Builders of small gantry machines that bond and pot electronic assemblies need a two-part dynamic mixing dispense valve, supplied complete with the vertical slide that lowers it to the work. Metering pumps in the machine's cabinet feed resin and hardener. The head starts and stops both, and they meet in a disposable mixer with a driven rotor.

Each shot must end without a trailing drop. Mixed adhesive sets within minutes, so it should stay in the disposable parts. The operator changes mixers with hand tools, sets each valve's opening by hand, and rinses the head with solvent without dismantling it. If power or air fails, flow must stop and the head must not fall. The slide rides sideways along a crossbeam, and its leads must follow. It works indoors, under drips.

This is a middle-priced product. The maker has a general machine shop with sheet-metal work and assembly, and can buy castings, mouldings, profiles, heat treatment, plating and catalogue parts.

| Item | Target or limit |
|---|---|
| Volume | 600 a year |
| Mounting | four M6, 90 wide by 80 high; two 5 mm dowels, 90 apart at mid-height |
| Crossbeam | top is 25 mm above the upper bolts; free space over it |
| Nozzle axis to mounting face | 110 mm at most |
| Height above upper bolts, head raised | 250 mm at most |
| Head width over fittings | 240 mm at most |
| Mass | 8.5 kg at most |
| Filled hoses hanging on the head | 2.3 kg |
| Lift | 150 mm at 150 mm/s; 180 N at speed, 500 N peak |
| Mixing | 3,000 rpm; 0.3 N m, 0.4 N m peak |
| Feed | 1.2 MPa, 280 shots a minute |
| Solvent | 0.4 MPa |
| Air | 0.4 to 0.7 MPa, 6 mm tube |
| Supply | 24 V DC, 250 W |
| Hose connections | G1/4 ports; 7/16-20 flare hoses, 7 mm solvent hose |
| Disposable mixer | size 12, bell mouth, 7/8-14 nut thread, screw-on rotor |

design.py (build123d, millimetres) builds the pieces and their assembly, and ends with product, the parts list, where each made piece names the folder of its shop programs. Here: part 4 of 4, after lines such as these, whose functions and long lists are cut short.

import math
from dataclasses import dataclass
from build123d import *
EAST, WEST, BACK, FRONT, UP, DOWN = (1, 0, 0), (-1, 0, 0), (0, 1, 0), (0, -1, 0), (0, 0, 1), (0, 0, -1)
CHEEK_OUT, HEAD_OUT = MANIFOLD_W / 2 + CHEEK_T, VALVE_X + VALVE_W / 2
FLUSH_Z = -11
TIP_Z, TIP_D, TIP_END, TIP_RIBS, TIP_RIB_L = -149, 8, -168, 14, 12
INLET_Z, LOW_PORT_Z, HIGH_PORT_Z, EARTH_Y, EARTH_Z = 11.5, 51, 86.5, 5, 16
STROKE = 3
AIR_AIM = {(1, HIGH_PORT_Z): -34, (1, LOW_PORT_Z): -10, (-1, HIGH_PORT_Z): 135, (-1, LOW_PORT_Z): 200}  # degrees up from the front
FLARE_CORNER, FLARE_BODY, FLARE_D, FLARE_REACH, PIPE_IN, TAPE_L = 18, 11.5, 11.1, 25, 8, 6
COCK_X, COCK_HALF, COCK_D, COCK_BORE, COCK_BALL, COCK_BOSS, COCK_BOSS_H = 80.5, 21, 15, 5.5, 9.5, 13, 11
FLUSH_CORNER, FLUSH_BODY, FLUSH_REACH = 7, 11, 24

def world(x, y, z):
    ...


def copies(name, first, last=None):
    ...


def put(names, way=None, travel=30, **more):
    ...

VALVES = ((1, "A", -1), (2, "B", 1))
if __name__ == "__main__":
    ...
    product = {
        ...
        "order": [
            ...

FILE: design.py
            {"group": "head", "steps": [
                put("Manifold-1"), put("Rotary lip seal-1", UP), put("Backup ring-1", UP),
                put("@spindle", UP, 55),  # a fitting sleeve of 0.05 wall covers the shaft's thread while it passes the lip
                put("Gland-1", UP, 60), put("Drive mandrel-1", DOWN),
                *[step for k, _, s in VALVES for step in (
                    put(f"Passage O-ring-{2 * k - 1}", (s, 0, 0)), put(f"Manifold cheek-{k}", (s, 0, 0)), put(copies("Cheek screw", 2 * k - 1, 2 * k), (s, 0, 0)), put(f"Passage O-ring-{2 * k}", (s, 0, 0)),
                    put(f"Valve block-{k}", (s, 0, 0)), put(copies("Cross screw", 2 * k - 1, 2 * k), (s, 0, 0), 50))],
                *[step for k, _, s in VALVES for step in (put([f"Ball valve {part}-{k}" for part in ("body", "lever", "sleeve")], (s, 0, 0)), put(f"Flush elbow-{k}", (s, 0, 0)))],
                put(copies("Dowel", 2), BACK), put("Upright-1", BACK), put(copies("Manifold screw", 2), BACK), put(copies("Dowel", 3, 4), UP),
                put("Motor plate-1", UP), put(copies("Motor plate screw", 2), UP), put("Coupling-1", UP, 40),
                put(["Mixer motor-1", "Mixer motor shaft-1"], UP), put(copies("Motor screw, thread lock", 4), UP), put(copies("Coupling set screw, thread lock", 4), WEST),
                *[step for k, _, s in VALVES for step in (
                    put(f"Body O-ring-{k}", UP), put(f"@valve {k}", path=[[0, 0, 12], [40 * s, 0, 0]]), put(copies("Tie screw", 4 * k - 3, 4 * k), UP, 110))]]},
            put("@head", FRONT), put(copies("Head screw, thread lock", 2), FRONT, 60),
            *[put([f"Air elbow {part}-{k}" for part in ("stud", "body", "gasket")], (side, 0, 0)) for k, (side, _) in enumerate(AIR_AIM, 1)],
            put(["Mixer receptacle-1", "Mixer plug-1"], WEST, 50), put("Receptacle screw, thread lock-1", BACK), put("Chain bracket-1", BACK), put(copies("Bracket screw", 2), BACK),
            put("Cable chain-1", UP, 20), put(copies("Chain screw, thread lock", 2), UP),
            {"group": "sockets", "steps": [put("Connector bracket-1"), put(["Mixer socket-1", "Signal socket-1", "Stepper socket-1"], WEST), put(copies("Socket boot", 3), WEST), put(copies("Socket nut", 3), EAST)]},
            put("@sockets", DOWN), put(copies("Chain screw, thread lock", 3, 4), UP), put("Cable clip-1", EAST), put("Clip screw, thread lock-1", BACK),
            put("Stepper plug-1", WEST, 8), put("Home switch plug-1", BACK, 10),
            put("Mixing element-1", DOWN), put("Mixer tube-1", DOWN, 105), put("Mixer nut-1", DOWN, 135), put("Nozzle tip-1", DOWN),
        ],
        "show": [
            {"move": {"lift": -100}, "seconds": 1.2},
            {"move": {"mixer": 360, "valve A": STROKE, "valve B": STROKE}, "seconds": 0.5},
            {"move": {"mixer": 1800}, "seconds": 1.6, "steady": True},
            {"move": {"mixer": 2160, "valve A": 0, "valve B": 0}, "seconds": 0.5},
            {"move": {"lift": 30}, "seconds": 1.2},
            {"move": {"flush A": 90, "mixer": 2520}, "seconds": 0.6},
            {"move": {"flush A": 0, "flush B": 90, "mixer": 2880}, "seconds": 0.6},
            {"move": {"flush B": 0, "lift": 0, "mixer": 3240}, "seconds": 0.6},
        ],
        "stands": False,
        "mounted": ["Slide body-1", "Connector bracket-1"],
        "part_of": "two-part dispensing machine",
        "spec": {
            "grams": 6600,
            "volts": 24, "watts": 250, "rpm": 3000,
            "mates": [["Fluid body-1", "G1/4"], ["Valve block-1", "G1/4"], ["Air cylinder-1", "M5"], ["Cylinder cap-1", "M5"], ["Slide body-1", "M6"], ["Motor plate-1", "NEMA 23"]],
            "flows": [
                *[{"of": "epoxy resin", "bar": 12, "in": world(s * (HEAD_OUT + FLARE_CORNER), 0, INLET_Z), "out": world(0, 0, TIP_END + 2),
                   "open": {f"valve {v}": STROKE}, "shut": {f"valve {v}": 0}, "bore": 1.5} for _, v, s in VALVES],
                *[{"of": "cleaning solvent", "bar": 4, "in": world(s * (COCK_X + COCK_HALF + FLUSH_CORNER), FLUSH_REACH - 3, FLUSH_Z), "out": world(0, 0, TIP_END + 2),
                   "open": {f"flush {v}": 90}, "shut": {f"flush {v}": 0}, "bore": 1.5} for _, v, s in VALVES],
            ],
            "loads": [*[{"in": f"Fluid body-{k}", "bar": 12} for k, *_ in VALVES], *[{"in": f"Air cylinder-{k}", "bar": 7} for k, *_ in VALVES], {"joint": "mixer", "newton_metres": 0.3}],
        },
    }
